**Kick-off memo: patrol robot with a camera arm**

A security contractor wants to send a wheeled patrol robot round its clients' depots and campuses at night. It must carry its cameras on a jointed arm and read RFID tags on parked goods. We plan to build 50 a year. It is a premium professional product: reliability comes before price, but the client compares us with a guard's wages.

**Getting about.** It passes an 800 mm clear doorway, and is at most 950 mm long, 1.3 m high in use and 65 kg. It patrols at 1.3 m/s, climbs 10° ramps and crosses 20 mm sills. It turns in its own length and moves off sideways from a wall. A charge lasts 8 hours at a mean 155 W; the sites' chargers suit 25.2 V lithium packs.

**Seeing.** Visible and thermal cameras look level from at least 0.95 m, see all round while the robot stands, and lean out to 300 mm from the arm's own axis to look past an obstacle. Allow for a further 0.5 kg sensor on the head.

**Tag reading.** The client supplies three panel antennas, 215 x 146 x 48 mm and 0.65 kg each, with M4 threads. Two look ahead and one behind.

**Safety.** The emergency stop follows ISO 13850 and halts the robot within 0.6 m from patrol speed on the level. If power fails, the robot holds on the ramp and the arm stays where it is. A touch at the front while it creeps must stop it before anything hard is reached. Either end of the front takes a 200 N push, and the top of the rear-looking antenna 100 N.

**Environment.** Outdoors in rain and dust; electronics protected to IP54.

We have machining, sheet metal, welding, printing and electronics assembly in house, and regular suppliers for castings, forgings, mouldings, formed plastics, extrusions, springs, rubber, gears and coatings.

# The design

**What the patrol asks of the machine**

I work the loads at the 65 kg limit. On a 10° ramp the wheels must push 65 × 9.81 × sin 10° = 111 N, plus about 13 N of rolling drag: 124 N. For hard knocks I take the robot caught on two wheels, with 319 N on each and, at a grip of 0.8, 255 N sideways.

**Six wheels, all driven and steered**

Each wheel is 130 x 56 mm, with a direct-drive hub motor of 1.5 N m rated and 4 N m peak. Four of them would give 4 × 1.5 / 0.065 = 92 N, too little for the ramp. Six give 138 N.

Skid steering would save six servos. But with axles 240 mm apart and a grip of 0.7, dragging the four end wheels round takes 4 × 106 × 0.7 × 0.24 = 71 N m. At half the 510 mm track that is 279 N, twice the rated push, and the robot still couldn't move sideways. So every wheel steers ±90°. The steering axis passes through the middle of the tread, which leaves the 4 N m servo only the tyre's scrub, at most 106 × 0.7 × 0.028 = 2.1 N m while all six wheels share the load.

**Legs that let the wheels over a sill**

A rocker linkage would share the load well, but it has no damping, and solid tyres would send every paving joint to the cameras. I use two parallel 86 mm wishbones per leg, with a coil-over damper. The wheel stays upright and moves 22 mm up and 11 mm down. The 5.6 N/mm spring is compressed 13 mm, which gives 73 N; a ring nut trims it.

The steering spindle runs in two 6003 bearings, 36 mm apart between centres. The side load acts 163 mm below the lower one: 255 × 163 = 41.6 N m, or 86 MPa in the 17 mm shaft. It is 42CrMo4, as is the axle. The same spindle, bearings and servo holder serve the neck's yaw, so one set of pieces is made seven times per robot.

**Stopping without power**

Each hub holds a spring-applied 2.4 N m brake. Together they give 6 × 2.4 / 0.065 = 222 N, or 3.4 m/s² at 65 kg. From the motors' top speed of 1.5 m/s, 80 ms of delay costs 0.12 m and braking 0.33 m. Motor braking alone would be lighter, but it can't hold a dead robot on a ramp.

The stop button has two contacts: one drops the contactor that feeds all 17 axes, the other cuts the wheel drives' torque. The rubber edge on the bumper opens both channels. At 0.1 m/s a touch uses 5 mm to switch, 8 mm of delay and about 1.5 mm of braking, of the edge's 24 mm depth. Much above that speed the edge isn't enough, so the lidar slows the robot near obstacles.

**A neck in place of a mast**

A pan-and-tilt head on a pole reaches the height but can't lean out. The neck has yaw, shoulder, elbow, head pitch and head pan, with links of 165 and 100 mm. Upright, the lenses look level from 685 + 165 + 100 + 135 = 1,085 mm. Leaning face first, with both links at 60° and the head pitched back 60° to look level, the head's face is 143 + 87 + 97 = 327 mm out. Yaw of ±150° and pan of ±45° cover the full circle.

Taken as stretched out level, a little more reach than the shoulder's 60° allows, the 1.7 kg head acts about 393 mm from the shoulder and the extra sensor, its middle 30 mm above the pads on the roof, about 510 mm: 6.6 + 2.5 = 9.1 N m, and about 11.6 N m with the links. Its servo is rated at 15 N m and its brake holds 24 N m. The elbow sees a little over the 6 N m of its rating; its peak is 10 N m and its brake 12 N m. The controller therefore ends that pose after 30 s and draws the neck in. On the ramp the yaw sees 11.6 × sin 10° = 2.0 N m of 4 N m.

The extra sensor needs a level seat and threads, which a curved 2.4 mm printed roof can't give. Two pads, 42 x 12 mm, therefore stand in the roof's trough, with its middle left open for the rain. They rise above the roof beside them, so a wider sensor fits too, and hold four M4 inserts, 30 mm apart each way. At five times its weight the sensor pushes with 25 N, 96 mm above the seam between the head's shells: 2.4 N m. If that tips the roof sideways, the two screws on the far side, about 100 mm from the tipping edge, take 12 N each. That is under 2 MPa where a screw bears on the 2.4 mm wall.

The neck's foot is screwed through the deck into four posts that stand on the chassis, so the thin hood doesn't carry the neck.

**A sealed body over a heavy belly**

Two 7.94 mm aluminium rails carry the legs and enclose the 7 kg battery, the heaviest unit, close to the ground. Its 25.2 V × 55 Ah is 1,386 Wh, or 8.9 h at 155 W. A folded tray above holds the electronics, and a folded hood closes it on a foam gasket that is pressed from 6 to 4 mm. A moulded shell would look smoother, but 50 a year don't repay its tools. A fan draws filtered air through the body.

**Antennas and the rear housing**

The two forward antennas stand on a carrier on the tray's front wall, with arms higher up. The third stands behind the neck on a 60 x 4.76 mm bent plate. A 100 N push at its top puts 22.7 N m into the bend, about 100 MPa. The two foot screws lie only 6.5 mm behind the edge on which the foot tips, so each sees about 1.7 kN. The foot is short to save deck space; if the deck can't take that pull, it needs a longer foot or a backing plate.

The reader sits in a white ABS housing at the rear. It is vacuum-formed in two halves over simple plugs, which gives it curves that folded sheet can't.

**Making fifty a year**

Knuckles, leg brackets and wishbones are milled from 6061. Castings would need the same bores machined and would add patterns. Shafts, pins and hubs are turned, with fitted diameters cut in one chucking where they must run true. Body panels are laser-cut and folded 5052. The head's shells are printed in ASA, which stands sunlight, and have flat ends to print on. Motors, servos, brakes, dampers, bearings, cameras, drives and computer are bought.

**Leads across moving joints**

Each wheel's lead leaves through its hollow axle, is clipped to the fork and to the servo's holder, and has a loop above the tyre for steering. One servo lead and one camera lead climb the neck. Their free lengths are 300, 157 and 150 mm at yaw, shoulder and elbow; the ranges need 270, 125 and 128 mm.

**Order of assembly, and getting back in**

Rails and chassis plate come first, then the finished legs, the tray with its electronics, the bumper and the battery from below. The rear housing, the hood and the neck follow. For service, once their leads are unplugged behind the hatches, the neck lifts out after five screws and the hood after six more; the rear housing stays on. Hatches reach the fuses without that. The price is that deep repairs begin by removing the neck.

**Check against the brief**

- **Size:** met. 686 mm wide over the bumper, 830 mm long, 1.13 m high in the usual pose and 1.22 m at the neck's highest; 800 mm, 950 mm and 1.3 m are allowed.
- **Mass:** my budget is 50 kg, and a fuller count comes to about 57 kg. Under 65 kg, to be weighed.
- **Speed and ramp:** met by calculation, 1.5 m/s and 138 N against 124 N.
- **Sills:** the wheel has 22 mm of travel; climbing is to be tested.
- **Turning in its own length, moving sideways:** met, with ±90° on every wheel.
- **Endurance:** 8.9 h at 155 W from a new 25.2 V pack, against 8 h; the mean draw is to be tested. Cold and ageing can use up that reserve, and if 25.2 V is the full-charge voltage, the mean is near 22 V and the pack lasts under 8 h. Its maker has to state the usable energy; below 1,240 Wh a larger pack is needed.
- **Cameras:** height (1,085 mm against 950), all-round view and lean (327 mm against 300) are met, though at full lean to the side the head's face is only about 35 mm past the wheels. The controller keeps the neck clear of the deck box and rear antenna.
- **Extra 0.5 kg sensor:** met by calculation. It is screwed to the two pads on the head's roof, whose own screws see 12 N each. Stretched right out, the elbow is a little over its continuous rating, so the controller ends that pose after 30 s.
- **Antennas:** met, two ahead and one behind; reading tags on parked goods is to be tested.
- **Emergency stop:** 0.45 m at 65 kg, by calculation, against 0.6 m. Conformity with ISO 13850 is to be tested; the button still needs a yellow ground, and its reach from the left, past the neck, has to be settled.
- **Power failure:** met by calculation. The brakes hold the ramp twice over (222 N against 111 N), and every neck joint has a brake.
- **Touch while creeping:** about 15 of 24 mm at the edge's own height, to be tested. Higher up only the lidar and the ultrasonic sensors guard, so there the target is missed, and the display could strike someone who bends down in front of it. Before release the display, the antennas and the body's front need contact edges of their own in the same stop circuit; where these can sit without blinding the lidar or the antennas has to be worked out. The model doesn't have these edges yet.
- **200 N on the front's end:** the bar sees about 103 MPa, where 6061-T6 yields at about 240, and holds by calculation. Its steel brackets, and the 3 mm aluminium end plate that they bear on between the rails, bend too and are to be tested.
- **100 N on the rear antenna:** the stand holds, at 100 MPa where 5052-H32 yields from about 160; the deck's strength under the short foot has to be worked out, and its give is to be tested.
- **IP54:** body and head are built for it, to be tested. Belly, deck box and rear housing only shed rain and drain, so the units in them are sealed ones.
- **Reliability:** not shown; the life of servos, brakes and moving leads has to be worked out and tested.
- **Cost:** not costed; before release the price must be set against a guard's wages. Nothing needs hard tooling at 50 a year.

design.py (build123d, millimetres) builds the pieces and their assembly, and ends with product, the parts list, where each made piece names the folder of its shop programs. Its other words: bodies: what moves as one, the first standing still; joins: how the copies of a body hold; joints: a tree, each at 0 in the pose drawn; stops: copies that meet at the end of a range; loops: pins that close a linkage; rolls: how it runs on the floor; springs: their two ends; cables: drawn only; order: each copy with the way it comes from, and how far; show: about six seconds of the product at work; along: threaded on before the wire is fixed; yearly: how many are made in a year; spec: the ratings, loads, sizes and flows of such a product; drives: what moves each axis; tools: tool points with their payload. Part 1 of 5:

FILE: design.py
"""Six-wheeled security patrol rover with a five-axis sensor neck and an RFID payload. The bumper end, -x, is the front."""

import functools
import math
from bisect import bisect
from itertools import accumulate

from build123d import *


UP, DOWN, AFT, FORE, FAR, NEAR = (0, 0, 1), (0, 0, -1), (1, 0, 0), (-1, 0, 0), (0, 1, 0), (0, -1, 0)
BOTH = (-1, 1)
CUT = Mode.SUBTRACT


def sin(degrees):
    return math.sin(math.radians(degrees))


def cos(degrees):
    return math.cos(math.radians(degrees))


def grid(us, vs):
    return [(u, v) for u in us for v in vs]


def pair(half, centre=0):
    return (centre - half, centre + half)


def circle_of(count, diameter, start=0, centre=(0, 0)):
    turns = [start + 360 * k / count for k in range(count)]
    return [(centre[0] + diameter / 2 * cos(a), centre[1] + diameter / 2 * sin(a)) for a in turns]


# ---- Stock and threads
THIN, SKIN, MEDIUM, SHEET, PLATE, THICK, RAIL_T = 1.52, 1.9, 2.28, 3.04, 4.76, 6.35, 7.94
PLATE_R = 7.5  # inside radius of a bend in plate
PITCH = {3: 0.5, 4: 0.7, 5: 0.8, 6: 1}  # ISO metric coarse
CLEAR = {3: 3.4, 4: 4.5, 5: 5.5, 6: 6.6}  # ISO 273 medium
CLINCH_HOLE = {3: 4.2, 4: 5.4, 5: 6.4}
LEAD_IN, TIGHT, BONDED = 0.5, 0.016, 0.02  # the interference of an outer ring in its N7 seat, and the play of a bonded one
SEAM = 0.6  # root gap each side of a corner weld, whose bead is left out

# ---- Wheel: z along the axle, outward
WHEEL_D, TYRE_W, TREAD_BLOCKS = 130, 56, 24
AXLE_Z = WHEEL_D / 2
HUB_D, HUB_BORE, HUB_STEP, HUB_FLOOR, HUB_NOSE, TYRE_BORE = 88, 76, 70, -25, -38, 86  # the tyre is stretched on
HUB_WELL, HUB_BOSS, HUB_RECESS = (82, -20, 16), (35, -22), -27  # the well for the tyre's rib: diameter, from, to; the bearing's boss: diameter, top
HUB_CIRCLIP, HUB_CIRCLIP_GROOVE = (29.4, 1.2), 1.3  # DIN 472, 28 x 1.2
CAP_D, CAP_TOP, CAP_T, CAP_DISH, COVER_D, COVER_T, COVER_IN = 96, 37, 2.8, (80, 0.8), 92, 4, 21
COVER_SCREWS = circle_of(4, 82, 45)
STATOR_D, STATOR_W, STATOR_Z, STATOR_RECESS, COIL_END, STATOR_TEETH, ROTOR_POLES = 65, 20, -19, 30, 3, 18, 20
TOOTH_W, WINDING = 4.5, (10, 6.2, 9.4)  # a coil tapers with its slot: length, width at the root and at the shoe
HALL_TURNS, HALL_R, HALL_T, HALL_Z = (10, 70, 130), 31.4, 1.2, STATOR_Z - COIL_END  # in every third slot, 120 electrical degrees apart
BRAKE_D, BRAKE_Z0, BRAKE_Z1, BRAKE_DISC, BRAKE_WAY = 72, 6, 20, (16, 18), (12.5, 4)
BRAKE_PINS, BRAKE_RELIEF = circle_of(3, 40), (16, 24, 13)  # the room for the pins inside the armature: radii, floor
BRAKE_PIN_D, BRAKE_PIN_HEAD, BRAKE_PIN_NOSE = 4, (7, 1.5), (2, 1.5)  # head and nose: diameter, length
AXLE_D, AXLE_SEAT, AXLE_COLLAR, COLLAR_END, AXLE_FLATS, AXLE_END = 12, 15, 17, -6, 10, -58
LEAD_D, AXLE_BORE, AXLE_BORE_END, LEAD_SLOT = 5, 5.6, -15, (6, -23.5, -7.5)  # slot: width, from, to
KEY, KEY_Z, KEY_DEPTH, WAVE_GAP = (5, 20), 6, 3, 1  # DIN 6885 A, 5 x 5 x 20
HUB_SEAL, HUB_RING_Z, O_RING_GROOVE = (16, 22, 4), 24.5, (2.7, 1.55)  # for a 72 x 2 O-ring
CAP_RING_Z, CAP_GROOVE, CAP_PLAY = 30, (2, 1), 0.2  # for a 90 x 1.5 O-ring
CAP_VENT, CAP_VENT_D = circle_of(1, 86), 1.5  # lets the air out from under the cap, outside the hub's O-ring
BEARINGS = {"6001": (12, 28, 8), "6003": (17, 35, 10), "688": (8, 16, 5), "6800": (10, 19, 5), "6806": (30, 42, 7)}

# ---- Leg: origin on the floor under the steering axis, y outward
AXLES, HALF_TRACK = (-240, 0, 240), 255
FORK_Y, FORK_W, FORK_R, FORK_TOP = -39, 40, 11, 143
AXLE_NECK, FLATS_END = FORK_Y - THICK + 0.5, FORK_Y + 0.5
BARREL_D, BARREL_Z0, BARREL_Z1, WEB = 52, 150, 212, 4
LOWER_BEARING, UPPER_BEARING, SPINDLE_SEAL, SEAL_Z = 158, 194, (20, 35, 5), 150.5
LEDGE_BORE, LEDGE_TOP, CIRCLIP, CIRCLIP_GROOVE = 31, 207, (37, 1.5), 1.6  # DIN 472, 35 x 1.5
NUT_D, NUT_H, NUT_ROOM = 28, 9, (30, 215)  # GUK locknut M17 x 1; its room in the holder: diameter, ceiling
BARREL_RING, SERVO_RING, RING_ROOM, HOLDER_BORE = (31, 2), (22, 2), 1.5, 19  # O-rings under the holder and under the servo
FLANGE_D, FLANGE_T, SPINDLE_TOP, SPINDLE_PILOT, TONGUE, TONGUE_H = 50, 6, 217, 12, 6, 4
FLANGE_SCREWS = circle_of(4, 28, 45)
STOP_R, STOP_GROOVE, STEER, YAW = 22, 4, 90, 150
SERVO_W, SERVO_Y0, SERVO_Y1, SERVO_Z0, SERVO_Z1, EAR_Z, EAR_T = 30, -50, 15, 223, 277, 243, 3
EAR_SCREWS, SERVO_SOCKET, YAW_BRAKE_L = grid(pair(8.5), (-55, 20)), (-40, 262), 16  # the brake lengthens the yaw servo's case
HOLDER_W, HOLDER_Y0, HOLDER_Y1, COLLAR_D, COLLAR_T = 40, -61, 26, 58, 5
COLLAR_SCREWS, FLUTE_D, POCKET_FLOOR = grid(pair(22), [0]), 16, SERVO_Z0 - 0.5
P_CLIP, FORK_CLIP_Z, HOLDER_CLIP, HOLDER_DRAIN = (9, 10, 1.6), 121, (-33, 233), (-33, 224.3)  # clip: from screw to cable, width, tab
LUG_W, LUG_SPAN, LUG_T, LUG_R, BUSH = 24, 46, 10, 9, (8, 10, 10, 15, 1)  # bush: bore, outside, length, flange, flange's thickness
ARM_L, ARM_W, ARM_ROOT_W, ARM_T, ARM_THROAT, ARM_DROOP, ARM_PITCH = 86, 50, 68, 14, 16, 15, 62
ARM_FLARE, ARM_BAR = (22, 56), 7
BUMP, REBOUND = 15, -7.5  # degrees of the wishbones: 22 up, 11 down
OUTER_Y, OUTER_Z = -69, 118
INNER_Y, INNER_Z = OUTER_Y - ARM_L * cos(ARM_DROOP), OUTER_Z + ARM_L * sin(ARM_DROOP)
BRACKET_W, BRACKET_H, BRACKET_T, BRACKET_Z = 76, 80, 8, INNER_Z + ARM_PITCH / 2
BRACKET_SCREWS = grid(pair(30), pair(20, BRACKET_Z))  # 60 x 40, common to all legs
BRACKET_DOWELS = grid(pair(30), [BRACKET_Z])
DOWEL_FIT, DOWEL_SLOT = 5.03, 1  # the first dowel places the bracket in a hole, the second clocks it in a slot that much longer
PIN_D, PIN_HOLE, PIN_HEAD, PIN_ROOT, PIN_PLAY = 7.96, 7.94, 12, 0.5, 0.2  # tight in a hole reamed 5/16 inch, free in the bushes
CLIP_GROOVE, CLIP_SLOT = 6, 0.75  # for DIN 6799 size 6
DAMPER_X, DAMPER_Y, DAMPER_Z, EYE_W, EYE_D = 46, -83, 226, 12, 13
BUSH_ROOM, COLLAR = 2 * BUSH[4] + PIN_PLAY, ARM_W / 2 + EYE_W / 2 + PIN_PLAY / 2 - DAMPER_X
SPRING_OD, SPRING_WIRE, SPRING_COILS, SPRING_FREE, SPRING_L, SPRING_TOP = 24, 2.4, 6, 85, 72, 22  # 5.6 N/mm
MOUNT_W, MOUNT_L, MOUNT_Z0, PRELOAD_D = 22, 36, 218, 18  # M18 x 1: the nut's 16.9 bore passes the eye's 16.4 corners
MOUNT_SCREWS = grid([0], pair(14, DAMPER_Y))


def damper_length(lift):
    """From eye to eye, with the wishbones raised by lift degrees."""
    return math.hypot(INNER_Y + ARM_L * cos(lift - ARM_DROOP) - DAMPER_Y, INNER_Z + ARM_L * sin(lift - ARM_DROOP) - DAMPER_Z)


DAMPER_L, DAMPER_IN, DAMPER_OUT = damper_length(0), damper_length(0) - damper_length(BUMP), damper_length(REBOUND) - damper_length(0)

# ---- Chassis
BELLY_X, BELLY_Y, BELLY_Z0, BELLY_Z1 = 280, 80, 130, 240
RAIL_Y, CHASSIS_TOP = BELLY_Y - RAIL_T / 2, BELLY_Z1 + PLATE
CHASSIS_X0, CHASSIS_X1, CHASSIS_Y, OUTRIGGER_W, OUTRIGGER_Y = -283, 300, 112, 28, 192
OUTRIGGER_FLARE, OUTRIGGER_KNEE, CHASSIS_WINDOWS = (22, 45), 150, ((-140, -24), (116, 196))  # flare: forward, rearward
CHASSIS_SCREWS, TRAY_SCREWS = grid(pair(262), pair(RAIL_Y)), grid(pair(174) + pair(DAMPER_X), pair(RAIL_Y))
FLOOR_SCREWS, END_SCREWS = grid((-204, 0, 204), pair(RAIL_Y)), grid(pair(RAIL_Y), (161, 215))
RAIL_POCKET, RAIL_WEB = (46, 194, 138, 222), 2
BATTERY, BATTERY_SCREWS, BATTERY_PORT = (380, 138, 100), grid(pair(160), pair(50)), (-203, 0)
GUARD_D, GUARD_WALL, GUARD_R = 19.05, 1.2, 38
SLEEVE_D, SLEEVE_HOLE = 7.938, 8
GUARD_Z = CHASSIS_TOP + GUARD_D / 2
FRONT_GUARD = dict(start=(-218, 170), heading=180, runs=(52, 36, 20), bends=(-90, -65), holes=(12, 32))
REAR_GUARD = dict(start=(264, 201), heading=0, runs=(88, 26), bends=(-68,), holes=(8, 25))
BUMPER_X, BUMPER_Z, BUMPER_W, BUMPER_H, BUMPER_RUNS, BUMPER_SWEEP, BUMPER_R, EDGE_W = -322, 143, 12.7, 19.05, (410, 85), 24, 100, 24
BUMPER_Y, BUMPER_PORT, BUMPER_ZED_H, ZED_H, ZED_HOLES = 64, 172, 25, 19, (18, 38)

# ---- Body. Plans are the corners of the +y half from the rear; insets go by wall: rear, rear corner, side, front corner, front
TRAY_PLAN, TRAY_INSETS, TRAY_KNEE, SHOULDER_Z = [(220, 122), (172, 198), (-200, 198), (-248, 150)], (25, 45, 68, 45, 25), 275, 412
TRAY_Y, TRAY_X0, TRAY_X1, TRAY_FLOOR = TRAY_PLAN[1][1], TRAY_PLAN[3][0], TRAY_PLAN[0][0], CHASSIS_TOP + SKIN
HOOD_PLAN, HOOD_INSETS, HOOD_KNEE, DECK_Z = [(200, 65), (156, 140), (-174, 140), (-210, 65)], (50, 45, 25, 74, 75), 492, 600
HOOD_BACK, HOOD_Y, GASKET_T, GASKET_SQUEEZE = HOOD_PLAN[0][0], HOOD_PLAN[1][1], 6, 2
HOOD_LEAN = math.degrees(math.atan2(HOOD_INSETS[2], DECK_Z - HOOD_KNEE))
HOOD_SCREWS, HOOD_REAR_SCREWS = [(-117, 518), (-77, 559), (58, 562), (58, 518)], grid(pair(34), [581])  # x, z on each side slope; y, z on the rear one
HOOD_PLUG_Z, HOOD_PLUG_HOLE = 514, 10  # in the middle of each rear corner's slope
CLEAT_W, CLEAT_H, CLEAT_Z = 30, 28, SHOULDER_Z + 18
CLEAT_SPOTS = [(HOOD_PLAN[3][0], s * 46, 180) for s in BOTH] + [(134, s * HOOD_Y, s * 90) for s in BOTH]  # x, y and heading, all open to a straight driver
AIR_Z, FILTER, FILTER_T, AIR_HOLE = 368, 72, 4, 62  # in at the front wall, out at the rear one
FILTER_MAT, FILTER_WALL = (FILTER, 5), 1.6
SIDE_PLATE_X, SIDE_PLATE_Z0, SIDE_PLATE_Z1, SIDE_PLATE_T, SIDE_PLATE_WRAP = 168, 311, 402, 3, 38
SIDE_PLATE_MID = (SIDE_PLATE_Z0 + SIDE_PLATE_Z1) / 2
SIDE_PLATE_SCREWS = grid((-151, 92), pair(33, SIDE_PLATE_MID)) + [(158, SIDE_PLATE_MID)]
SIDE_PLATE_HOLE = 4.2  # room for the acrylic to grow in the sun
HATCH_X0, HATCH_X1, HATCH_H, HATCH_GASKET, HATCH_SQUEEZE = -161, 166, 89, 1, 0.2
HATCH_WAY, HATCH_TAIL = (-138, 79, 64), (146, 48)  # from, to, height; its lower rear part: to, height
HATCH_Y, HATCH_SCREWS = TRAY_Y + HATCH_GASKET - HATCH_SQUEEZE, grid((-90, -30, 30), pair(39, SIDE_PLATE_MID))
SONAR_X, SONAR_Z, SONAR_CORNER, PANEL_HOLE = (-97, 129), 297, 44, 16.5
FRONT_SONAR_Y, REAR_SONAR_Y = 50, 95
STROBE_X, STROBE_Z, STROBE_L, STROBE_LAMPS, STROBE_SCREWS = -70, 453, 142, 6, pair(55)
PILOT_LAMP_Z, PILOT_LAMP_CORNER = 462, 22
GROMMET_X, GROMMET_Y, GROMMET_HOLE, PORT_HOLE = (-150, 18, 150), 162, 16, 25
SWITCH_SPOT, SOCKET_SPOT = (-58, 365), (58, 365)  # y, z on the front wall
STOP_SPOT, STOP_HOLE = (100, 72), 22.3
POSTS, POST_D, SHELF_POST_D = grid((-46, 60), pair(60)), 11.112, 9.525
DECK_UNDER = DECK_Z - THIN - SHEET

# ---- Electronics bay: length, width, height, and where each unit stands
DRIVE, DRIVE_SPOTS = (64, 104, 28), [(-140, 0), (7, 0), (130, 0)]
CONTACTOR, CONTACTOR_SPOT = (44, 36, 52), (-120, -98)
FUSE_BLOCK, FUSE_SPOT = (76, 36, 32), (-110, 98)
DRIVE_FUSES, DRIVE_FUSE_SPOT = (60, 36, 32), (90, -98)
CONVERTER, CONVERTER_SPOT = (70, 36, 26), (105, 98)
SERVO_HUB, HUB_SPOTS = (60, 30, 20), grid([-5], pair(98))
COMPUTER, COMPUTER_SPOT = (110, 120, 48), (-122, 0)
SHELF, SHELF_Z, SHELF_SCREWS, LOW_RUN, HARNESS_Z = (104, 152), 310, grid(pair(44), pair(66)), 296, 368
BOARD, BOARD_SPOT, BOARD_LIFT, BOARD_HOLES = (84, 110, 1.6), (136, 0), 8, grid(pair(37), pair(50))
SHELF_POSTS = [(x + u, y + v) for x, y in (COMPUTER_SPOT, BOARD_SPOT) for u, v in SHELF_SCREWS]
SOCKETS = dict(zip(["fan", "left sensors", "computer", "CAN", "neck", "right sensors", "charger", "left lamps", "steering", "stop", "bumper", "coil", "supply", "right lamps"],
                   grid(pair(33), range(-42, 43, 14))))

# ---- Deck box, display and antenna panels
BAR_X, BAR, BAR_Y = -133, 15.875, 168
BAR_SCREWS, BAR_MID = grid([BAR_X + BAR / 2], pair(36)), DECK_Z + BAR / 2
BOX_X0, BOX_Y, BOX_Z0, BOX_TOP, LID_LIP = -204, 82, 528, 727, 14
BOX_SCREWS, LID_SCREWS = grid(pair(58), [BAR_MID + 1]), grid((-190, -147), [BOX_TOP - 10])
LID_GASKET_T, LID_GAP = 4, 2.5
LID_PLAY = 0.5  # between each lip and the box, before both are coated
LID_Y = BOX_Y + LID_PLAY + SKIN
STAY_W, STAY_Z, STAY_SCREWS = 120, 580, grid(pair(50), [567])
LIDAR, LIDAR_X, LIDAR_SCREWS, LIDAR_PORT = (65, 60), -244, grid(pair(18), pair(24)), (66, 545)
ROUTER, ROUTER_Z, ROUTER_SCREWS = (26, 110, 80), 660, pair(42)
DISPLAY, DISPLAY_TILT, DISPLAY_BROW, DISPLAY_DROP, VESA = (145, 204, 20), 25, -226, 76, grid(pair(37.5), pair(37.5))  # VESA 75
PANEL_H, PANEL_W, PANEL_T, PANEL_BACK = 215, 146, 48, 10
FRONT_PANEL, REAR_PANEL = (-192, 177, 495), (124, 0, 622)  # back face, centre, foot
COIL, COIL_D = (-136, -196, 574), 96  # the slack of the near panel's lead
PANEL_ROW, PANEL_SCREWS, PANEL_FOOT_SCREW = BAR_MID - FRONT_PANEL[2], (-26, -6, 6, 26), 26
ARM_WEB_Y = FRONT_PANEL[1] + PANEL_SCREWS[2] - ZED_HOLES[0]
CARRIER_SCREWS, STAND_W, STAND_SCREWS = grid(pair(110), (310, 385)), 60, grid([138], pair(20))

# ---- Payload: outlines in x and z, with their corner radii
HOUSING = [(170, 277), (303, 277, 12), (303, 133, 21), (444, 168, 21), (447, 440, 120), (388, 557, 150), (341, 629, 60), (262, 627, 100), (170, 588)]
HOUSING_X, HOUSING_Y, HOUSING_EDGE, HOUSING_WALL, FORM_DRAFT = 222.5, 145, 13, 2.4, 3  # two drafted halves with a middle seam
POD = [(222, 277, 15), (446, 277, 15), (446, 414, 30), (372, 445, 150), (280, 453, 150), (222, 430, 22)]
COVER_POST, POD_EDGE, POD_WALL, TRIM_GAP = 45, 10, 2.4, 0.25
POD_DEPTH = COVER_POST + POD_WALL
FAN_SPOT, FAN, FAN_T, FAN_PITCH = (286, 568), 70, 15, 61.5
FAN_HOLES = grid(pair(FAN_PITCH / 2), pair(FAN_PITCH / 2))
FAN_SCREWS = [(FAN_SPOT[0] + u, FAN_SPOT[1] + v) for u, v in FAN_HOLES]
SPEAKER_SPOT, VENT_HOLE, VENT_PITCH = (341, 329), 3, 6.5
ROCKERS, ROCKER, ROCKER_HOLE = [(296, 399), (321, 399)], (21, 24), (19, 22)
ROCKER_SCREWS = grid((279, 338), (383, 415))
HOUSING_SCREWS, POD_SCREWS = [(254, 453), (380, 453)], [(286, 362), (394, 362)]
HAND_HOLE = (246, 386, 372, 432)  # behind each side cover: from x, to x, from z, to z
FRAME_Z0, FRAME_Z1, FRAME_WING, FRAME_X1, FRAME_SCREWS, FRAME_PORT = 285, 596, (342, 468), 406, grid(pair(95), (305, 392)), (0, 312)
READER, READER_Z = (104, 170, 36), 484
STUBS = grid([-30], (342, 398))  # y, z on the rear wall
SEAM_STRIP_W, SEAM_STRIP_T, GLUE_LINE = 20, 2, 0.15
CONSOLE_X0, CONSOLE_X1, CONSOLE_Y, CONSOLE_WALL = HOOD_BACK + 3, TRAY_X1 - 2, 65, 2.4
CONSOLE = [(163, 577), (CONSOLE_X1, 577), (CONSOLE_X1, 414), (CONSOLE_X0, 414), (CONSOLE_X0, HOOD_KNEE)]
CONSOLE_SCREWS, READOUT, READOUT_X, READOUT_PORT = grid(pair(55), (430, 478)), (36, 66, 10), 194, 454  # screws and port

# ---- Neck. Links lie along their own z, from the lower joint
NECK_X, FOOT_X0, FOOT_X1, FOOT_Y, FOOT_R, FOOT_T = -32, -72, 90, 80, 42, 12
TABLE_Z, TABLE_T, COLUMN_X, SHOULDER_AXIS = DECK_Z + FOOT_T + 1, 12, 33, 685
YAW_SEAT = TABLE_Z - (BARREL_Z0 - FORK_TOP)
FOOT_SCREW = (POSTS[-1][0], 0)  # between the two in the rear posts
YAW_FLANGE, YAW_SCREWS, FOOT_PORT = (62, 8), grid(pair(25), (-40, 25)), (40, 46)
YAW_SEAL, YAW_SEAL_TOP = (FLANGE_D, 58, 4), DECK_Z + FOOT_T + 0.5  # it runs on the spindle's flange and stands proud, so that rain runs off
PORT_BORE, PORT_SEAT, PORT_NOSE, PORT_SQUEEZE, PORT_LEADS = 14.5, (18, 8), (14, 5), 1, pair(3)  # seat and nose of the grommet: diameter, length
PORT_PLATE, PORT_SCREWS = (42, 24), grid(pair(15, FOOT_PORT[0]), [FOOT_PORT[1]])
FOOT_POCKETS, FOOT_SKIN = [(-34, 18, 37, 73), (-34, 46, -73, -37)], 3.5
NECK_LEADS, NECK_CLIP = 2 * LEAD_D, (-16, TABLE_Z + TABLE_T / 2)  # both leads side by side
CLIP_REACH, CLIP_LIFT = P_CLIP[0] + LEAD_D / 2, P_CLIP[2] + LEAD_D  # from a neck clip's screw to the middle of its loop
LOWER_L, LOWER_LEAN, UPPER_L, UPPER_LEAN, HEAD_PITCH = 165, 31, 100, -28, 30
CASE_Y, LINK_Y, CHEEK_Y = 20, 29, 37  # inner faces of the upper plates, the lower plates and the column's cheeks
NECK_SERVO = dict(width=42, nose=19, tail=46, half=CASE_Y, face=LINK_Y, horn=30, bearing="688", size=3, socket=31, clip=5, screws=grid(pair(14), (24, 40)), bolts=circle_of(4, 22, 45))
SHOULDER_SERVO = dict(width=48, nose=25, tail=62, half=LINK_Y, face=CHEEK_Y, horn=40, bearing="6800", size=4, socket=53, clip=22, screws=grid(pair(16), (30, 54)), bolts=circle_of(4, 30, 45))
STUB_PLAY, WASHERS = 0.01, {3: (3.2, 9, 0.8), 4: (4.3, 12, 1)}  # ISO 7093-1
BUS_Y, HEAD_PORTS, HEAD_PORT_D, MODULE_Z, MODULE_T = -6, grid([29], pair(34.5)), 9, 107, 14
CHEEK_SCREWS = grid(pair(24), [TABLE_Z + TABLE_T / 2])
LINK_SPACERS, SPACER_D, SPACER_FLAT = [(-26, 118), (8, 86)], 15.875, 6
SPACER_CLIP = (LINK_SPACERS[1][0] + SPACER_FLAT, CLIP_REACH, LINK_SPACERS[1][1])
SHOULDER_LEADS, ELBOW_LEADS = (servo["width"] / 2 + CLIP_LIFT for servo in (SHOULDER_SERVO, NECK_SERVO))
SPINE, SPINE_W, SPINE_TOP, SPINE_KNEE, SPINE_BEND, SPINE_TAIL = 33, 56, 86, -10, 40, 30
SPINE_SCREWS = grid(pair(CASE_Y + THICK / 2), (14, 74))
SPINE_NOTCH = (30, 12)  # width, top
BRIDGE_X0, BRIDGE_X1, BRIDGE_Z0, BRIDGE_Z1 = -38, 20, 44, 54
BRIDGE_SCREWS = grid((-28, 13), [(BRIDGE_Z0 + BRIDGE_Z1) / 2])

# ---- Head: origin on the wrist axis. Rows: x, half width, underside, top
HEAD_ROWS = [(-97, 58, 76, 178), (-84, 64, 75, 189), (-60, 70, 78, 198), (0, 76, 84, 209), (60, 75, 90, 216), (103, 69, 108, 220), (148, 52, 128, 223)]
HEAD_SEAM, HEAD_FULLNESS, HEAD_WALL, HEAD_BACK, FACE_T = 151, (2.6, 5), 2.4, 103, 5  # a straight seam between two printed shells
HEAD_FRONT, BEAK = HEAD_ROWS[0][0], [(HEAD_BACK, 178), (150, 208)]
TROUGH_W, TROUGH_FLOOR, BROW = 40, [(-16, 208), (160, 191)], 9  # the trough parts the beak into two fins
ROOF_PAD_X, ROOF_PAD_Y, ROOF_PAD_W, ROOF_PAD_TOP = (3, 45), 15, 12, 217  # two pads in the trough carry a further sensor
ROOF_SCREWS, ROOF_INSERT = grid((9, 39), pair(ROOF_PAD_Y)), (5.6, 8)  # insert: diameter, length
BEACON_LEDGE = [(44, 137), (62, 147.5), (60.5, 150), (42.5, 139.5)]
DRUM_D, BASE_Z0, BASE_Z1 = 110, 57, 67
HORN_Z = BASE_Z1 - (LINK_Y - CASE_Y)
DRUM_BOLT_R, DRUM_TURNS = 46, (70, 140, -140, -70)
DRUM_SCREWS = [(DRUM_BOLT_R * cos(a), DRUM_BOLT_R * sin(a)) for a in DRUM_TURNS]
FACE_SCREWS, BACK_SCREWS = grid(pair(44), (106, 160)), grid(pair(30), [160])
BEACON_SPOT, BEACON_Y, BEACON_D, BEACON_PAD = (79, 126), 75, 42, 17
ANTENNA_SPOT, ANTENNA_Y, ANTENNA_PAD, ANTENNA_L, ANTENNA_RAKE, ANTENNA_SPLAY = (92, 161), 73, 10, 146, 25, 14
MICROPHONES, MICROPHONE_Z = grid([-76], pair(32)), 75
CAMERA_X, CAMERA_Z, CAMERAS = -42, 135, {"Day": (-19, 38, 30), "Thermal": (24, 30, 20)}  # y, body, lens
CAMERA_FEET, TAPPING_PILOT, TAPPING_CLEAR = grid([-28], pair(8)), 2.3, 3.3


# ======== Sketches and features ========
def level(z):
    return Plane.XY.offset(z)


def side(y):
    """Sketches in x and z, extruded toward -y."""
    return Plane.XZ.offset(-y)


def across(x):
    """Sketches in y and z, extruded toward +x."""
    return Plane.YZ.offset(x)


def at_x(x, spots):
    return [(x, y, z) for y, z in spots]


def at_y(y, spots):
    return [(x, y, z) for x, z in spots]


def at_z(z, spots):
    return [(x, y, z) for x, y in spots]


def facing(spot, way):
    return Location(Plane(spot, z_dir=way))


def outline(corners):
    """A face through corners (u, v) or (u, v, r): r rounds that corner, a negative r chamfers it."""
    points, ends, edges = [Vector(*c[:2]) for c in corners], [], []
    for k, p in enumerate(points):
        r = corners[k][2] if len(corners[k]) > 2 else 0
        a, b = (points[k - 1] - p).normalized(), (points[(k + 1) % len(points)] - p).normalized()
        half = a.get_angle(b) / 2
        back = r * cos(half) / sin(half) if r > 0 else -r
        ends.append((p + a * back, p + (a + b).normalized() * (r / sin(half) - r) if r > 0 else None, p + b * back))
    for (start, middle, end), following in zip(ends, ends[1:] + ends[:1]):
        if middle is not None:
            edges.append(Edge.make_three_point_arc(start, middle, end))
        elif (end - start).length > 1e-6:
            edges.append(Edge.make_line(start, end))
        if (following[0] - end).length > 1e-6:
            edges.append(Edge.make_line(end, following[0]))
    face = Face(Wire(edges))
    return face if face.normal_at().Z > 0 else -face


def oblong(u0, u1, v0, v1, r=0):
    return outline([(u0, v0, r), (u1, v0, r), (u1, v1, r), (u0, v1, r)])


def disc(d, u=0, v=0):
    return Pos(u, v) * Face(Wire.make_circle(d / 2))


def mirrored(half):
    """The corners of a whole outline from those of its +v half."""
    return half + [(c[0], -c[1], *c[2:]) for c in reversed(half)]


def offset_corners(points, distances, closed=False):
    """The corners of a line whose legs are each moved to their left."""
    points = [Vector(*p[:2]) for p in points]
    lefts = [Vector(0, 0, 1).cross(b - a).normalized() for a, b in zip(points, points[1:] + points[:closed])]
    moved = []
    for k, p in enumerate(points):
        i, j = ((k - 1) % len(points), k) if closed else (max(k - 1, 0), min(k, len(lefts) - 1))
        a, b, det = lefts[i], lefts[j], lefts[i].cross(lefts[j]).Z
        shift = a * distances[i] if abs(det) < 1e-9 else Vector(distances[i] * b.Y - distances[j] * a.Y, distances[j] * a.X - distances[i] * b.X) / det
        moved.append(((p + shift).X, (p + shift).Y))
    return moved


def strip(points, t, r=None):
    """The section of a bent sheet: one face runs through the points, the metal lies to its left, and r is the inside radius."""
    r, other = r or t, offset_corners(points, [t] * len(points))
    turns = [(Vector(*b) - Vector(*a)).cross(Vector(*c) - Vector(*b)).Z > 0 for a, b, c in zip(points, points[1:], points[2:])]
    radii = lambda outside: [0, *(r + t * (left == outside) for left in turns), 0]
    return outline([(*p, k) for p, k in zip(points, radii(True))] + [(*p, k) for p, k in zip(other, radii(False))][::-1])


def turned(corners):
    """The half section (radius, z) of a round piece, to revolve about z."""
    return Plane.XZ * outline(corners)


def holes(spots, way, d, depth, lead_in=0, mode=CUT):
    """Holes from spots on a face whose normal is way; added, they are bosses."""
    mouth = [(d / 2, -lead_in), (d / 2 + lead_in, 0)] if lead_in else [(d / 2, 0)]
    tool = Solid.revolve(turned([(0, 0), (0, -depth), (d / 2, -depth), *mouth]), 360, Axis.Z)
    add([facing(spot, way) * tool for spot in spots], mode=mode)


def bosses(spots, way, d, depth):
    holes(spots, way, d, depth, mode=Mode.ADD)


def tapped(spots, way, size, depth):
    """Blind threads, with three pitches of drilled hole under them."""
    holes(spots, way, size, depth)
    holes(spots, way, size - PITCH[size], depth + 3 * PITCH[size])


def block(x0, x1, y0, y1, z0, z1, r=0, mode=Mode.ADD):
    extrude(level(z0) * oblong(x0, x1, y0, y1, r), z1 - z0, mode=mode)


def octagon(plan, insets=(0,) * 5):
    """The eight corners of a body's plan, with its walls moved inward."""
    return offset_corners(mirrored(plan), [*insets[1:], *insets[-2::-1]], closed=True)


def tub(plan, insets, base, knee, rim, t):
    """The facets and bends of an eight-sided shell that is folded from one blank: a flat base, sloping walls to the knee, upright ones to the rim."""
    corners, rise, walls = [Vector(*c) for c in mirrored(plan)], math.copysign(1, rim - base), []
    for a, b, inset in zip(corners, corners[1:] + corners[:1], [*insets[1:], *insets[-2::-1]]):
        along = (b - a).normalized()
        out, angle = along.cross(Vector(UP)), math.degrees(math.atan2(abs(knee - base), inset))
        reach = out.dot(a)
        inner = offset_corners([(0, 0), (reach - inset, 0), (reach, abs(knee - base)), (reach, abs(rim - base))], [t] * 3)
        centres = offset_corners(inner, [t] * 3)[1:3]
        on_bend = lambda k, turn, r, centres=centres: (centres[k][0] + r * sin(turn), centres[k][1] - r * cos(turn))
        walls.append((along, out, angle, inner, on_bend))

    def span(k, s, h):
        """How far wall k runs either way, s from the middle and h from the base, before it meets its neighbours."""
        limits = []
        for _, out, _, inner, on_bend in (walls[k - 1], walls[(k + 1) % 8]):
            (s0, h0), (s1, h1) = inner[1:3]
            reach = on_bend(0, 0, t)[0] if h < t + 1e-6 else min(s0 + (s1 - s0) * (h - h0) / (h1 - h0), s1)
            limits.append((reach - SEAM - s * out.dot(walls[k][1])) / out.dot(walls[k][0]))
        return limits

    solids, floor = [], []
    for k, (along, out, angle, inner, on_bend) in enumerate(walls):
        spot = lambda sh, u: out * sh[0] + along * u + Vector(0, 0, base + rise * sh[1])
        spans = []
        for bend, turns in enumerate([(0, angle / 2, angle), (angle, angle / 2 + 45, 90)]):
            limits = [span(k, *on_bend(bend, turn, t)) for turn in turns]
            u0, u1 = max(a for a, _ in limits), min(b for _, b in limits)
            arcs = [[spot(on_bend(bend, turn, r), u0) for turn in turns] for r in (t, 2 * t)]
            rim_edges = [Edge.make_three_point_arc(*arc) for arc in arcs] + [Edge.make_line(arcs[0][i], arcs[1][i]) for i in (0, 2)]
            solids.append(Solid.extrude(Face(Wire(rim_edges)), along * (u1 - u0)))
            spans.append((u0, u1))
        for turn, low, high, (a, b) in [(angle, on_bend(0, angle, t), on_bend(1, angle, t), spans), (90, on_bend(1, 90, t), inner[3], spans[1:] * 2)]:
            facet = Face(Wire.make_polygon([spot(low, a[0]), spot(low, a[1]), spot(high, b[1]), spot(high, b[0])]))
            solids.append(Solid.extrude(facet, (out * sin(turn) - Vector(0, 0, rise * cos(turn))) * t))
        floor += [spot(on_bend(0, 0, t), u) for u in spans[0]]
    return Solid.extrude(Face(Wire.make_polygon(floor)), (0, 0, -rise * t)).fuse(*solids, tol=1e-4).clean()


def on_corner(plan, k, distance, z, s):
    """A spot on the corner wall that begins at corner k of a side wall, and that wall's normal; s is the side."""
    a, b = Vector(*plan[k]), Vector(*plan[0 if k == 1 else 3])
    along = (b - a).normalized()
    p, out = a + along * distance, Vector(-along.Y, along.X) * (1 if k == 1 else -1)
    return (p.X, s * p.Y, z), (out.X, s * out.Y, 0)


def on_hood(s, under=0):
    """The screws in one of the hood's slopes, and its normal."""
    way = Vector(0, s * cos(HOOD_LEAN), sin(HOOD_LEAN))
    return [Vector(x, s * (HOOD_Y - (z - HOOD_KNEE) * sin(HOOD_LEAN) / cos(HOOD_LEAN)), z) - way * under for x, z in HOOD_SCREWS], way


def on_slope(k, along, z):
    """A frame on the slope of the hood's wall k, from the rear (0) round the far side to the front (4): z points out, and x level."""
    corners = [Vector(*c) for c in mirrored(HOOD_PLAN)]
    a, b, rise = corners[k - 1], corners[k], DECK_Z - HOOD_KNEE
    run, inset = (b - a).normalized(), HOOD_INSETS[min(k, 8 - k)]
    out = run.cross(Vector(UP))
    spot = (a + b) / 2 + run * along - out * (inset * (z - HOOD_KNEE) / rise) + Vector(0, 0, z)
    return Location(Plane(spot, x_dir=run, z_dir=out * rise + Vector(0, 0, inset)))


def on(frame, *spots):
    return [(frame * Pos(*spot)).position for spot in spots]


def normal_of(frame):
    return (frame * Pos(*UP)).position - frame.position


def under_tray(x, s):
    """Where a leg's cables enter the tray's sloping underside, and its normal."""
    run, rise = TRAY_INSETS[2], TRAY_KNEE - CHASSIS_TOP
    return Vector(x, s * GROMMET_Y, TRAY_KNEE - (TRAY_Y - GROMMET_Y) * rise / run), Vector(0, s * rise, -run).normalized()


def tube_path(start, heading, runs, bends, r, z):
    """The centre line of a bar that is bent in a level plane: straight runs with bends of radius r between them."""
    p, edges = Vector(*start, z), []
    for run, bend in zip(runs, (*bends, 0)):
        edges.append(Edge.make_line(p, p := p + Vector(cos(heading), sin(heading)) * run))
        if bend:
            to_centre = lambda a: Vector(-sin(a), cos(a)) * math.copysign(r, bend)
            centre = p + to_centre(heading)
            edges.append(Edge.make_three_point_arc(p, centre - to_centre(heading + bend / 2), p := centre - to_centre(heading + bend)))
            heading += bend
    return Wire(edges)


def vent(centre):
    """Four rings of holes round one in the middle."""
    return [centre] + [spot for k in range(1, 5) for spot in circle_of(6 * k, 2 * k * VENT_PITCH, 0, centre)]


def head_section(x, half, z0, z1, sides):
    """The head's outline across x: two full curves that meet at the seam, or one of them closed along it."""
    edges = []
    for s in sides:
        high, power = (z1 if s > 0 else z0) - HEAD_SEAM, HEAD_FULLNESS[s < 0]
        turns = [k * 180 / 400 for k in range(401)]
        fine = [Vector(x, half * math.copysign(abs(cos(t)) ** (2 / power), cos(t)), HEAD_SEAM + high * (abs(sin(t)) ** (2 / power) if 0 < t < 180 else 0)) for t in turns]
        run = [0, *accumulate((b - a).length for a, b in zip(fine, fine[1:]))]
        spots = [(bisect(run, d := run[-1] * k / 12) - 1, d) for k in range(1, 12)]
        points = [fine[0], *(fine[i] + (fine[i + 1] - fine[i]) * ((d - run[i]) / (run[i + 1] - run[i])) for i, d in spots), fine[-1]]
        ways = [Vector(0, 0, way * s * run[-1] / 12) for way in (1, -1)]
        edges.append(Edge.make_spline(points, ways, parameters=list(range(13)), scale=False))
    if len(sides) == 1:
        edges.append(Edge.make_line((x, -half, HEAD_SEAM), (x, half, HEAD_SEAM)))
    return Wire(edges)


@functools.cache
def head_body(s, wall=0):
    """The head above (1) or below (-1) its seam, less a wall: a loft through even steps of a smooth curve through the rows."""
    rates = [[(v - u) / (b[0] - a[0]) for u, v in zip(a, b)] for a, b in zip(HEAD_ROWS, HEAD_ROWS[1:])]
    slopes = [rates[0], *([2 * p * q / (p + q) if p * q > 0 else 0 for p, q in zip(a, b)] for a, b in zip(rates, rates[1:])), rates[-1]]
    xs, sections = [row[0] for row in HEAD_ROWS], []
    for i in range(16):
        x = xs[0] + (xs[-1] - xs[0]) * i / 15
        k = min(bisect(xs, x), len(xs) - 1) - 1
        h = xs[k + 1] - xs[k]
        t = (x - xs[k]) / h
        _, half, z0, z1 = [(1 + 2 * t) * (1 - t) ** 2 * a + t * (1 - t) ** 2 * h * p + t * t * (3 - 2 * t) * b + t * t * (t - 1) * h * q
                           for a, b, p, q in zip(HEAD_ROWS[k], HEAD_ROWS[k + 1], slopes[k], slopes[k + 1])]
        sections.append(head_section(x, half - wall, z0 + wall, z1 - wall, [s]))
    return Solid.make_loft(sections)


def formed(corners, y, depth, edge, wall=0, below=0):
    """A drafted block with a rounded crown that stands toward -y on an outline; less a wall, it is the forming tool."""
    lean = sin(FORM_DRAFT) / cos(FORM_DRAFT)
    points = [Vector(*c[:2]) for c in corners]
    convex = [(p - points[k - 1]).cross(points[(k + 1) % len(points)] - p).Z > 0 for k, p in enumerate(points)]
    radii, inset = [c[2] if len(c) > 2 else 30 for c in corners], wall - below * lean
    moved = offset_corners(corners, [inset] * len(corners), closed=True)
    with BuildPart() as form:
        extrude(side(y + below) * outline([(*p, r - inset if out else r + inset) for p, r, out in zip(moved, radii, convex)]), depth + below - wall, taper=FORM_DRAFT)
        fillet(form.faces().sort_by(Axis.Y)[0].edges(), edge - wall)
    return form.part


# ======== Wheel ========
def make_hub():
    """A shoulder and a circlip hold the locating bearing both ways; the tyre's rib lies in the well."""
    seat, width = BEARINGS["6001"][1] - TIGHT, BEARINGS["6001"][2]
    rim, step = TYRE_W / 2, STATOR_Z - 1  # the magnet ring stops on the step
    (well, z0, z1), (boss, top) = HUB_WELL, HUB_BOSS
    with BuildPart() as hub:
        revolve(turned([(HUB_SEAL[1] / 2, HUB_NOSE, -LEAD_IN), (19, HUB_NOSE, -1), (19, -rim - 3, 1), (CAP_D / 2, -rim - 3, -1), (CAP_D / 2, -rim), (HUB_D / 2, -rim, 0.5),
                        (HUB_D / 2, z0), (well / 2, z0), (well / 2, z1), (HUB_D / 2, z1), (HUB_D / 2, rim, -1), (HUB_BORE / 2, rim, -1), (HUB_BORE / 2, step), (HUB_STEP / 2, step),
                        (HUB_STEP / 2, HUB_RECESS), (boss / 2, HUB_RECESS), (boss / 2, top), (seat / 2, top, -LEAD_IN), (seat / 2, HUB_FLOOR - width), (HUB_SEAL[1] / 2, HUB_FLOOR - width)]))
        holes([(0, 0, HUB_FLOOR)], DOWN, HUB_CIRCLIP[0], HUB_CIRCLIP_GROOVE)
        tapped(at_z(rim, COVER_SCREWS), UP, 3, 8)
    return hub.part


def make_hub_cover():
    seat, width = BEARINGS["6001"][1] - TIGHT, BEARINGS["6001"][2]
    rim, spigot = TYRE_W / 2, HUB_BORE / 2 - 0.02
    groove, root = pair(O_RING_GROOVE[0] / 2, HUB_RING_Z), spigot - O_RING_GROOVE[1]
    with BuildPart() as cover:
        revolve(turned([(0, rim + COVER_T), (COVER_D / 2, rim + COVER_T, -0.3), (COVER_D / 2, rim), (spigot, rim), (spigot, groove[1]), (root, groove[1]),
                        (root, groove[0]), (spigot, groove[0]), (spigot, COVER_IN, -LEAD_IN), (seat / 2, COVER_IN, -LEAD_IN), (seat / 2, COVER_IN + width),
                        (11, COVER_IN + width), (11, COVER_IN + width + 1), (0, COVER_IN + width + 1)]))
        revolve(turned(grid([COVER_D / 2], pair(CAP_GROOVE[0] / 2, CAP_RING_Z)) + grid([COVER_D / 2 - CAP_GROOVE[1]], pair(CAP_GROOVE[0] / 2, CAP_RING_Z))[::-1]), mode=CUT)
        holes(at_z(rim + COVER_T, COVER_SCREWS), UP, CLEAR[3], COVER_T)
        holes(at_z(rim + COVER_T, CAP_VENT), UP, CAP_VENT_D, COVER_T)
        holes(at_z(rim + COVER_T, BRAKE_PINS), UP, BRAKE_PIN_D - 0.03, rim + COVER_T - COVER_IN, LEAD_IN)
    return cover.part


def make_brake_pin():
    """Pressed through the closed cover up to its head, at z = 0. Its nose centres the brake's disc from 1.1 mm off."""
    r, length = BRAKE_PIN_D / 2, TYRE_W / 2 + COVER_T - BRAKE_DISC[0]
    (head, height), (tip, nose) = BRAKE_PIN_HEAD, BRAKE_PIN_NOSE
    with BuildPart() as pin:
        revolve(turned([(0, -length - nose), (tip / 2, -length - nose), (r, -length), (r, 0, PIN_ROOT), (head / 2, 0), (head / 2, height, -0.3), (0, height)]))
    return pin.part


def make_hub_cap():
    """It grips an O-ring on the cover's rim, which takes up the plastic's growth with heat."""
    rim, bore = TYRE_W / 2, (COVER_D + CAP_PLAY) / 2
    with BuildPart() as cap:
        revolve(turned([(0, CAP_TOP), (CAP_D / 2, CAP_TOP, 3), (CAP_D / 2, rim), (bore, rim, -LEAD_IN), (bore, rim + COVER_T), (bore - 1.2, rim + COVER_T),
                        (bore - 1.2, CAP_TOP - CAP_T, 0.5), (0, CAP_TOP - CAP_T)]))
        holes([(0, 0, CAP_TOP)], UP, *CAP_DISH)
    return cap.part


def axle_slot(width, z0, z1):
    """A slot along the axle, to sketch on a plane across x."""
    with BuildSketch() as slot:
        with Locations((0, (z0 + z1) / 2)):
            SlotOverall(z1 - z0, width, rotation=90)
    return slot.sketch


def make_axle():
    """The stator stops on the collar. The lead sweeps out of the bore through a slot in it."""
    r, fork, tip, shoulder = AXLE_D / 2, AXLE_NECK, COVER_IN + BEARINGS["6001"][2], COVER_IN - WAVE_GAP
    lead_slot, keyway = axle_slot(*LEAD_SLOT), axle_slot(KEY[0], *pair(KEY[1] / 2, KEY_Z))
    with BuildPart() as axle:
        revolve(turned([(0, tip), (r - 0.01, tip, -LEAD_IN), (r - 0.01, shoulder), (AXLE_SEAT / 2, shoulder, -LEAD_IN), (AXLE_SEAT / 2, COLLAR_END), (AXLE_COLLAR / 2, COLLAR_END),
                        (AXLE_COLLAR / 2, HUB_FLOOR, -0.3), (r, HUB_FLOOR), (r, fork, -LEAD_IN), (4.3, fork), (4.3, fork - 2), (5, fork - 2), (5, AXLE_END, -0.7), (0, AXLE_END)]))  # M10 x 1
        for s in BOTH:
            block(s * AXLE_FLATS / 2, s * AXLE_D, -AXLE_D, AXLE_D, fork, FLATS_END, mode=CUT)
        holes([(0, 0, AXLE_END)], DOWN, AXLE_BORE, AXLE_BORE_END - AXLE_END)
        extrude(across(0) * lead_slot, AXLE_COLLAR, mode=CUT)
        extrude(across(AXLE_SEAT / 2 - KEY_DEPTH) * keyway, KEY[0], mode=CUT)
    return axle.part


def make_key():
    section = axle_slot(KEY[0], *pair(KEY[1] / 2, KEY_Z))
    with BuildPart() as key:
        extrude(across(AXLE_SEAT / 2 - KEY_DEPTH) * section, KEY[0])
    return key.part


def keyed_bore(z0, z1):
    holes([(0, 0, z1)], UP, AXLE_SEAT - 0.04, z1 - z0)
    block(0, AXLE_SEAT / 2 + 2.3, *pair(KEY[0] / 2 + 0.01), z0, z1, mode=CUT)


def make_axle_sleeve():
    """The axle's nut clamps fork, sleeve and inner ring against the axle's shoulder; the seal runs on the sleeve."""
    top, bore, outside = HUB_FLOOR - BEARINGS["6001"][2], AXLE_D / 2 + 0.02, HUB_SEAL[0] / 2
    with BuildPart() as sleeve:
        revolve(turned([(bore, FORK_Y), (outside, FORK_Y), (outside, top, -0.3), (bore, top, -0.3)]))
    return sleeve.part


def make_axle_boot():
    with BuildPart() as boot:
        revolve(turned([(LEAD_D / 2, AXLE_END), (4.3, AXLE_END), (3.4, AXLE_END - 8), (LEAD_D / 2, AXLE_END - 8)]))
    return boot.part


def make_tyre():
    """Pushed on over a cone, wet with polyurethane adhesive: the bond carries the torque, and the rib the side load."""
    r, half, bore = WHEEL_D / 2, TYRE_W / 2, TYRE_BORE / 2
    well, z0, z1 = HUB_WELL
    rib = bore - (HUB_D - well) / 2
    with BuildPart() as tyre:
        revolve(turned([(bore, -half, -2), (r, -half, 16), (r, half, 16), (bore, half, -2), (bore, z1), (rib, z1, -1), (rib, z0, -1), (bore, z0)]))
        for s in BOTH:
            sipe = Solid.extrude(Plane.XZ.offset(-1) * outline([(r - 2, s * 5), (r + 1, s * 5), (r + 1, s * half), (r - 11, s * half), (r - 2, s * 17)]), (0, -2, 0))
            add([Rot(0, 0, (k + s / 4) * 360 / TREAD_BLOCKS) * sipe for k in range(TREAD_BLOCKS)], mode=CUT)
    return tyre.part


def make_stator():
    length, root, tip = WINDING
    with BuildPart() as stator:
        with BuildSketch(level(STATOR_Z)):
            Circle(18.5)
            with PolarLocations(STATOR_D / 4, STATOR_TEETH):
                Rectangle(STATOR_D / 2 - 0.4, TOOTH_W)
            with PolarLocations(STATOR_D / 2 - 1.3, STATOR_TEETH):
                Rectangle(2, 9)
        extrude(amount=STATOR_W)
        with BuildSketch(level(STATOR_Z - COIL_END)), PolarLocations(24.5, STATOR_TEETH):
            Polygon((-length / 2, -root / 2), (length / 2, -tip / 2), (length / 2, tip / 2), (-length / 2, root / 2), align=None)
        extrude(amount=STATOR_W + 2 * COIL_END)  # coils
        bosses([(0, 0, BRAKE_Z0)], UP, 22, BRAKE_Z0 - COLLAR_END)
        holes([(0, 0, STATOR_Z)], DOWN, STATOR_RECESS, COLLAR_END - STATOR_Z)
        holes([(*BRAKE_WAY, BRAKE_Z0)], UP, 3, BRAKE_Z0 - COLLAR_END)
        keyed_bore(COLLAR_END, BRAKE_Z0)
        for turn in HALL_TURNS:
            extrude(level(STATOR_Z) * Rot(0, 0, turn) * oblong(HALL_R - 1.5, STATOR_D, *pair(2.1)), 7, mode=CUT)
    return stator.part


def make_magnet_ring():
    with BuildPart() as ring:
        with BuildSketch(level(STATOR_Z - 1)):
            Circle(HUB_BORE / 2 - 0.03)
            Circle(35.3, mode=CUT)
            with PolarLocations(STATOR_D / 2 + 2.1, ROTOR_POLES):
                Rectangle(3, 9)
        extrude(amount=STATOR_W + 2)
    return ring.part

def make_hall_board():
    """Its sensors stand on their legs in notches of the stator's shoes, 1 mm from the magnets, and so clock it."""
    with BuildPart() as board:
        revolve(turned([(19, HALL_Z - HALL_T), (33, HALL_Z - HALL_T), (33, HALL_Z), (19, HALL_Z)]))
        for turn in HALL_TURNS:
            extrude(level(HALL_Z) * Rot(0, 0, turn) * oblong(*pair(0.3, HALL_R), *pair(1.5)), COIL_END + 3)
            extrude(level(STATOR_Z + 3) * Rot(0, 0, turn) * oblong(*pair(0.75, HALL_R), *pair(2)), 3)
    return board.part


def make_brake_body():
    """Coil, springs, armature and end plate: with the current off they squeeze the disc."""
    r, (z0, z1), (inner, outer, floor) = BRAKE_D / 2, BRAKE_DISC, BRAKE_RELIEF
    with BuildPart() as body:
        revolve(turned([(0, BRAKE_Z0), (r, BRAKE_Z0, -LEAD_IN), (r, BRAKE_Z1, -LEAD_IN), (outer, BRAKE_Z1), (outer, z1), (r - 3, z1), (r - 3, z0),
                        (outer, z0), (outer, floor), (inner, floor), (inner, z0), (0, z0)]))
        keyed_bore(BRAKE_Z0, z0)
    return body.part


def make_brake_disc():
    """Three pins in the hub's cover turn it; until they are in, the body keeps it within 0.25 mm of the centre."""
    z0, z1 = BRAKE_DISC
    with BuildPart() as plate:
        extrude(level(z0 + 0.1) * (disc(BRAKE_D - 6.5) - disc(28)), z1 - z0 - 0.2)
        holes(at_z(z1, BRAKE_PINS), UP, BRAKE_PIN_D + 0.2, z1 - z0)
    return plate.part


# ======== Steering ========
def make_wheel_fork():
    half, under = FORK_W / 2, FORK_TOP - THICK
    with BuildPart() as fork:
        extrude(across(-half) * strip([(half, FORK_TOP), (FORK_Y - THICK, FORK_TOP), (FORK_Y - THICK, AXLE_Z - half)], THICK, FORK_R), FORK_W)
        fillet(fork.edges().filter_by(Axis.Z).group_by(Axis.Y)[-1] + fork.edges().filter_by(Axis.Y).group_by(Axis.Z)[0], 16)
        with BuildSketch(side(FORK_Y)):
            with Locations((0, AXLE_Z)):
                Circle(AXLE_D / 2 + 0.15)
                Rectangle(AXLE_FLATS + 0.25, FORK_W, mode=Mode.INTERSECT)
        extrude(amount=THICK, mode=CUT)
        holes([(0, 0, under)], DOWN, SPINDLE_PILOT + 0.02, THICK)
        holes([(0, 0, FORK_TOP)], UP, SPINDLE_PILOT + 0.02, 1, LEAD_IN)
        holes(at_z(under, FLANGE_SCREWS), DOWN, CLEAR[4], THICK)
        holes(at_y(FORK_Y, [(P_CLIP[0], FORK_CLIP_Z)]), FAR, 3, THICK)
    return fork.part


def make_spindle():
    bore, _, width = BEARINGS["6003"]
    r, pilot, flange, nut = bore / 2, SPINDLE_PILOT / 2 - 0.01, FORK_TOP + FLANGE_T, UPPER_BEARING + width
    with BuildPart() as spindle:
        revolve(turned([(0, FORK_TOP - 4), (pilot, FORK_TOP - 4, -LEAD_IN), (pilot, FORK_TOP), (FLANGE_D / 2, FORK_TOP, -LEAD_IN), (FLANGE_D / 2, flange, -LEAD_IN),
                        (SPINDLE_SEAL[0] / 2, flange, 0.5), (SPINDLE_SEAL[0] / 2, LOWER_BEARING, -LEAD_IN), (r, LOWER_BEARING), (r, nut - 2), (r - 0.8, nut - 2),
                        (r - 0.8, nut), (r, nut), (r, SPINDLE_TOP, -0.8), (0, SPINDLE_TOP)]))  # M17 x 1 for the locknut
        block(-bore, bore, *pair(TONGUE / 2 + 0.03), SPINDLE_TOP - TONGUE_H, SPINDLE_TOP, mode=CUT)
        holes(at_z(FORK_TOP, FLANGE_SCREWS), DOWN, 4, FLANGE_T)
        holes([(0, -STOP_R, FORK_TOP)], DOWN, 2.98, FLANGE_T)
    return spindle.part


def make_bearing_spacer():
    _, seat, width = BEARINGS["6003"]
    with BuildPart() as spacer:
        revolve(turned([(LEDGE_BORE / 2, LOWER_BEARING + width), (seat / 2 - 0.05, LOWER_BEARING + width, -0.3), (seat / 2 - 0.05, UPPER_BEARING, -0.3), (LEDGE_BORE / 2, UPPER_BEARING)]))
    return spacer.part


def make_spindle_sleeve():
    """As long as the spacer: the locknut clamps it between the inner rings, and so doesn't load the balls."""
    bore, _, width = BEARINGS["6003"]
    with BuildPart() as sleeve:
        revolve(turned([(bore / 2 + 0.05, LOWER_BEARING + width), (10.5, LOWER_BEARING + width), (10.5, UPPER_BEARING), (bore / 2 + 0.05, UPPER_BEARING, -LEAD_IN)]))
    return sleeve.part


def barrel_plan(tail):
    """A spindle's housing seen from above: the barrel and the tail that carries the servo."""
    with BuildSketch() as plan:
        Circle(BARREL_D / 2)
        add(oblong(-LUG_W / 2, LUG_W / 2, tail, 0, 2))
        fillet([v for v in plan.vertices() if -BARREL_D / 2 < v.Y < -BARREL_D / 4], 10)
    return plan.sketch


def spindle_seats(travel):
    """One bore for seal and bearings, up to the ledge that bears the load; the threads; and the groove in which the stop pin runs 3 degrees past the travel."""
    _, seat, width = BEARINGS["6003"]
    holes([(0, 0, BARREL_Z0)], DOWN, seat - TIGHT, UPPER_BEARING + width - BARREL_Z0, LEAD_IN)
    holes([(0, 0, LOWER_BEARING)], UP, CIRCLIP[0], CIRCLIP_GROOVE)
    holes([(0, 0, BARREL_Z1)], UP, seat, BARREL_Z1 - LEDGE_TOP, LEAD_IN)
    holes([(0, 0, LEDGE_TOP)], UP, LEDGE_BORE, LEDGE_TOP - UPPER_BEARING)
    tapped(at_z(BARREL_Z1, COLLAR_SCREWS), UP, 3, 7)
    tapped(at_z(BARREL_Z1, EAR_SCREWS), UP, 4, 13)
    with BuildSketch(level(BARREL_Z0)) as groove:
        SlotArc(Edge.make_circle(STOP_R, start_angle=-90 - travel - 3, end_angle=-90 + travel + 3), STOP_GROOVE)
    extrude(groove.sketch, STOP_GROOVE, dir=UP, mode=CUT)


def bush_seats(spots, span):
    for s in BOTH:
        holes(at_x(s * span / 2, spots), (s, 0, 0), BUSH[1] - 0.03, span / 2, 0.3)


def make_knuckle():
    with BuildPart() as knuckle:
        extrude(level(BARREL_Z0) * barrel_plan(OUTER_Y - LUG_R), BARREL_Z1 - BARREL_Z0)
        block(*pair(LUG_W / 2), *pair(LUG_R, OUTER_Y), OUTER_Z - LUG_R, BARREL_Z0, 2)
        spindle_seats(STEER)
        bush_seats([(OUTER_Y, OUTER_Z), (OUTER_Y, OUTER_Z + ARM_PITCH)], LUG_W)
        for x in (-LUG_W / 2, WEB / 2):
            extrude(across(x) * oblong(-60, -30, 156, 193, 5), (LUG_W - WEB) / 2, mode=CUT)
    return knuckle.part


def make_servo_holder():
    """Its spigot and the servo each close on an O-ring; rain in the pocket leaves by the side holes."""
    seat, spigot = BEARINGS["6003"][1], LEDGE_TOP + RING_ROOM
    with BuildPart() as holder:
        with BuildSketch(level(BARREL_Z1 + COLLAR_T)):
            add(oblong(*pair(HOLDER_W / 2), HOLDER_Y0, HOLDER_Y1, 14))
            with Locations(*[(x + math.copysign(FLUTE_D / 2 - 3.5, x), y) for x, y in COLLAR_SCREWS]):
                Circle(FLUTE_D / 2, mode=CUT)
        extrude(amount=EAR_Z - BARREL_Z1 - COLLAR_T)
        with BuildSketch(level(BARREL_Z1)) as collar:
            Circle(COLLAR_D / 2)
            add(oblong(*pair(HOLDER_W / 2), HOLDER_Y0, HOLDER_Y1, 14))
            fillet([v for v in collar.vertices() if abs(abs(v.X) - HOLDER_W / 2) < 0.01 and -25 < v.Y < -15], 8)
        extrude(amount=COLLAR_T)
        revolve(turned([(0, spigot), (seat / 2 - 0.03, spigot, -0.3), (seat / 2 - 0.03, BARREL_Z1), (0, BARREL_Z1)]))
        holes([(0, 0, spigot)], DOWN, NUT_ROOM[0], NUT_ROOM[1] - spigot)
        block(*pair(SERVO_W / 2 + 0.2), SERVO_Y0 - 0.2, SERVO_Y1 + 0.2, POCKET_FLOOR, EAR_Z, 5, CUT)
        holes([(0, 0, SERVO_Z0)], UP, SERVO_RING[0] + 2 * SERVO_RING[1], RING_ROOM)
        holes([(0, 0, EAR_Z)], UP, HOLDER_BORE, EAR_Z - BARREL_Z1)
        holes(at_z(EAR_Z, EAR_SCREWS), UP, CLEAR[4], EAR_Z - BARREL_Z1)
        holes(at_z(BARREL_Z1 + COLLAR_T, COLLAR_SCREWS), UP, CLEAR[3], COLLAR_T)
        for s in BOTH:
            holes(at_x(s * HOLDER_W / 2, [HOLDER_CLIP]), (s, 0, 0), 3, HOLDER_W / 4)
            holes(at_x(s * HOLDER_W / 2, [HOLDER_DRAIN]), (s, 0, 0), 3.2, HOLDER_W / 4)
    return holder.part


def make_steering_servo(brake=0):
    with BuildPart() as case:
        block(*pair(SERVO_W / 2), SERVO_Y0, SERVO_Y1, SERVO_Z0, SERVO_Z1 + brake, 5)
        chamfer(case.edges().group_by(Axis.Z)[-1], 1.5)
        block(*pair(SERVO_W / 2 - 1), SERVO_Y0 - 9.5, SERVO_Y1 + 9.5, EAR_Z, EAR_Z + EAR_T, 5)
        for z in (256, 267):  # the joints of the case
            extrude(level(z) * (oblong(-20, 20, -55, 20) - oblong(*pair(SERVO_W / 2 - 0.6), SERVO_Y0 + 0.6, SERVO_Y1 - 0.6, 4.4)), 1, mode=CUT)
        holes(at_z(EAR_Z + EAR_T, EAR_SCREWS), UP, CLEAR[4], EAR_T)
        holes(at_z(SERVO_Z1 + brake, grid(pair(10), (SERVO_Y0 + 5, SERVO_Y1 - 5))), UP, 4, 1.5)
        holes([(0, 0, SERVO_Z0)], DOWN, 12.06, 14)
        for s in BOTH:
            holes([(s * SERVO_W / 2, *SERVO_SOCKET)], (s, 0, 0), 7, 3)
    return case.part
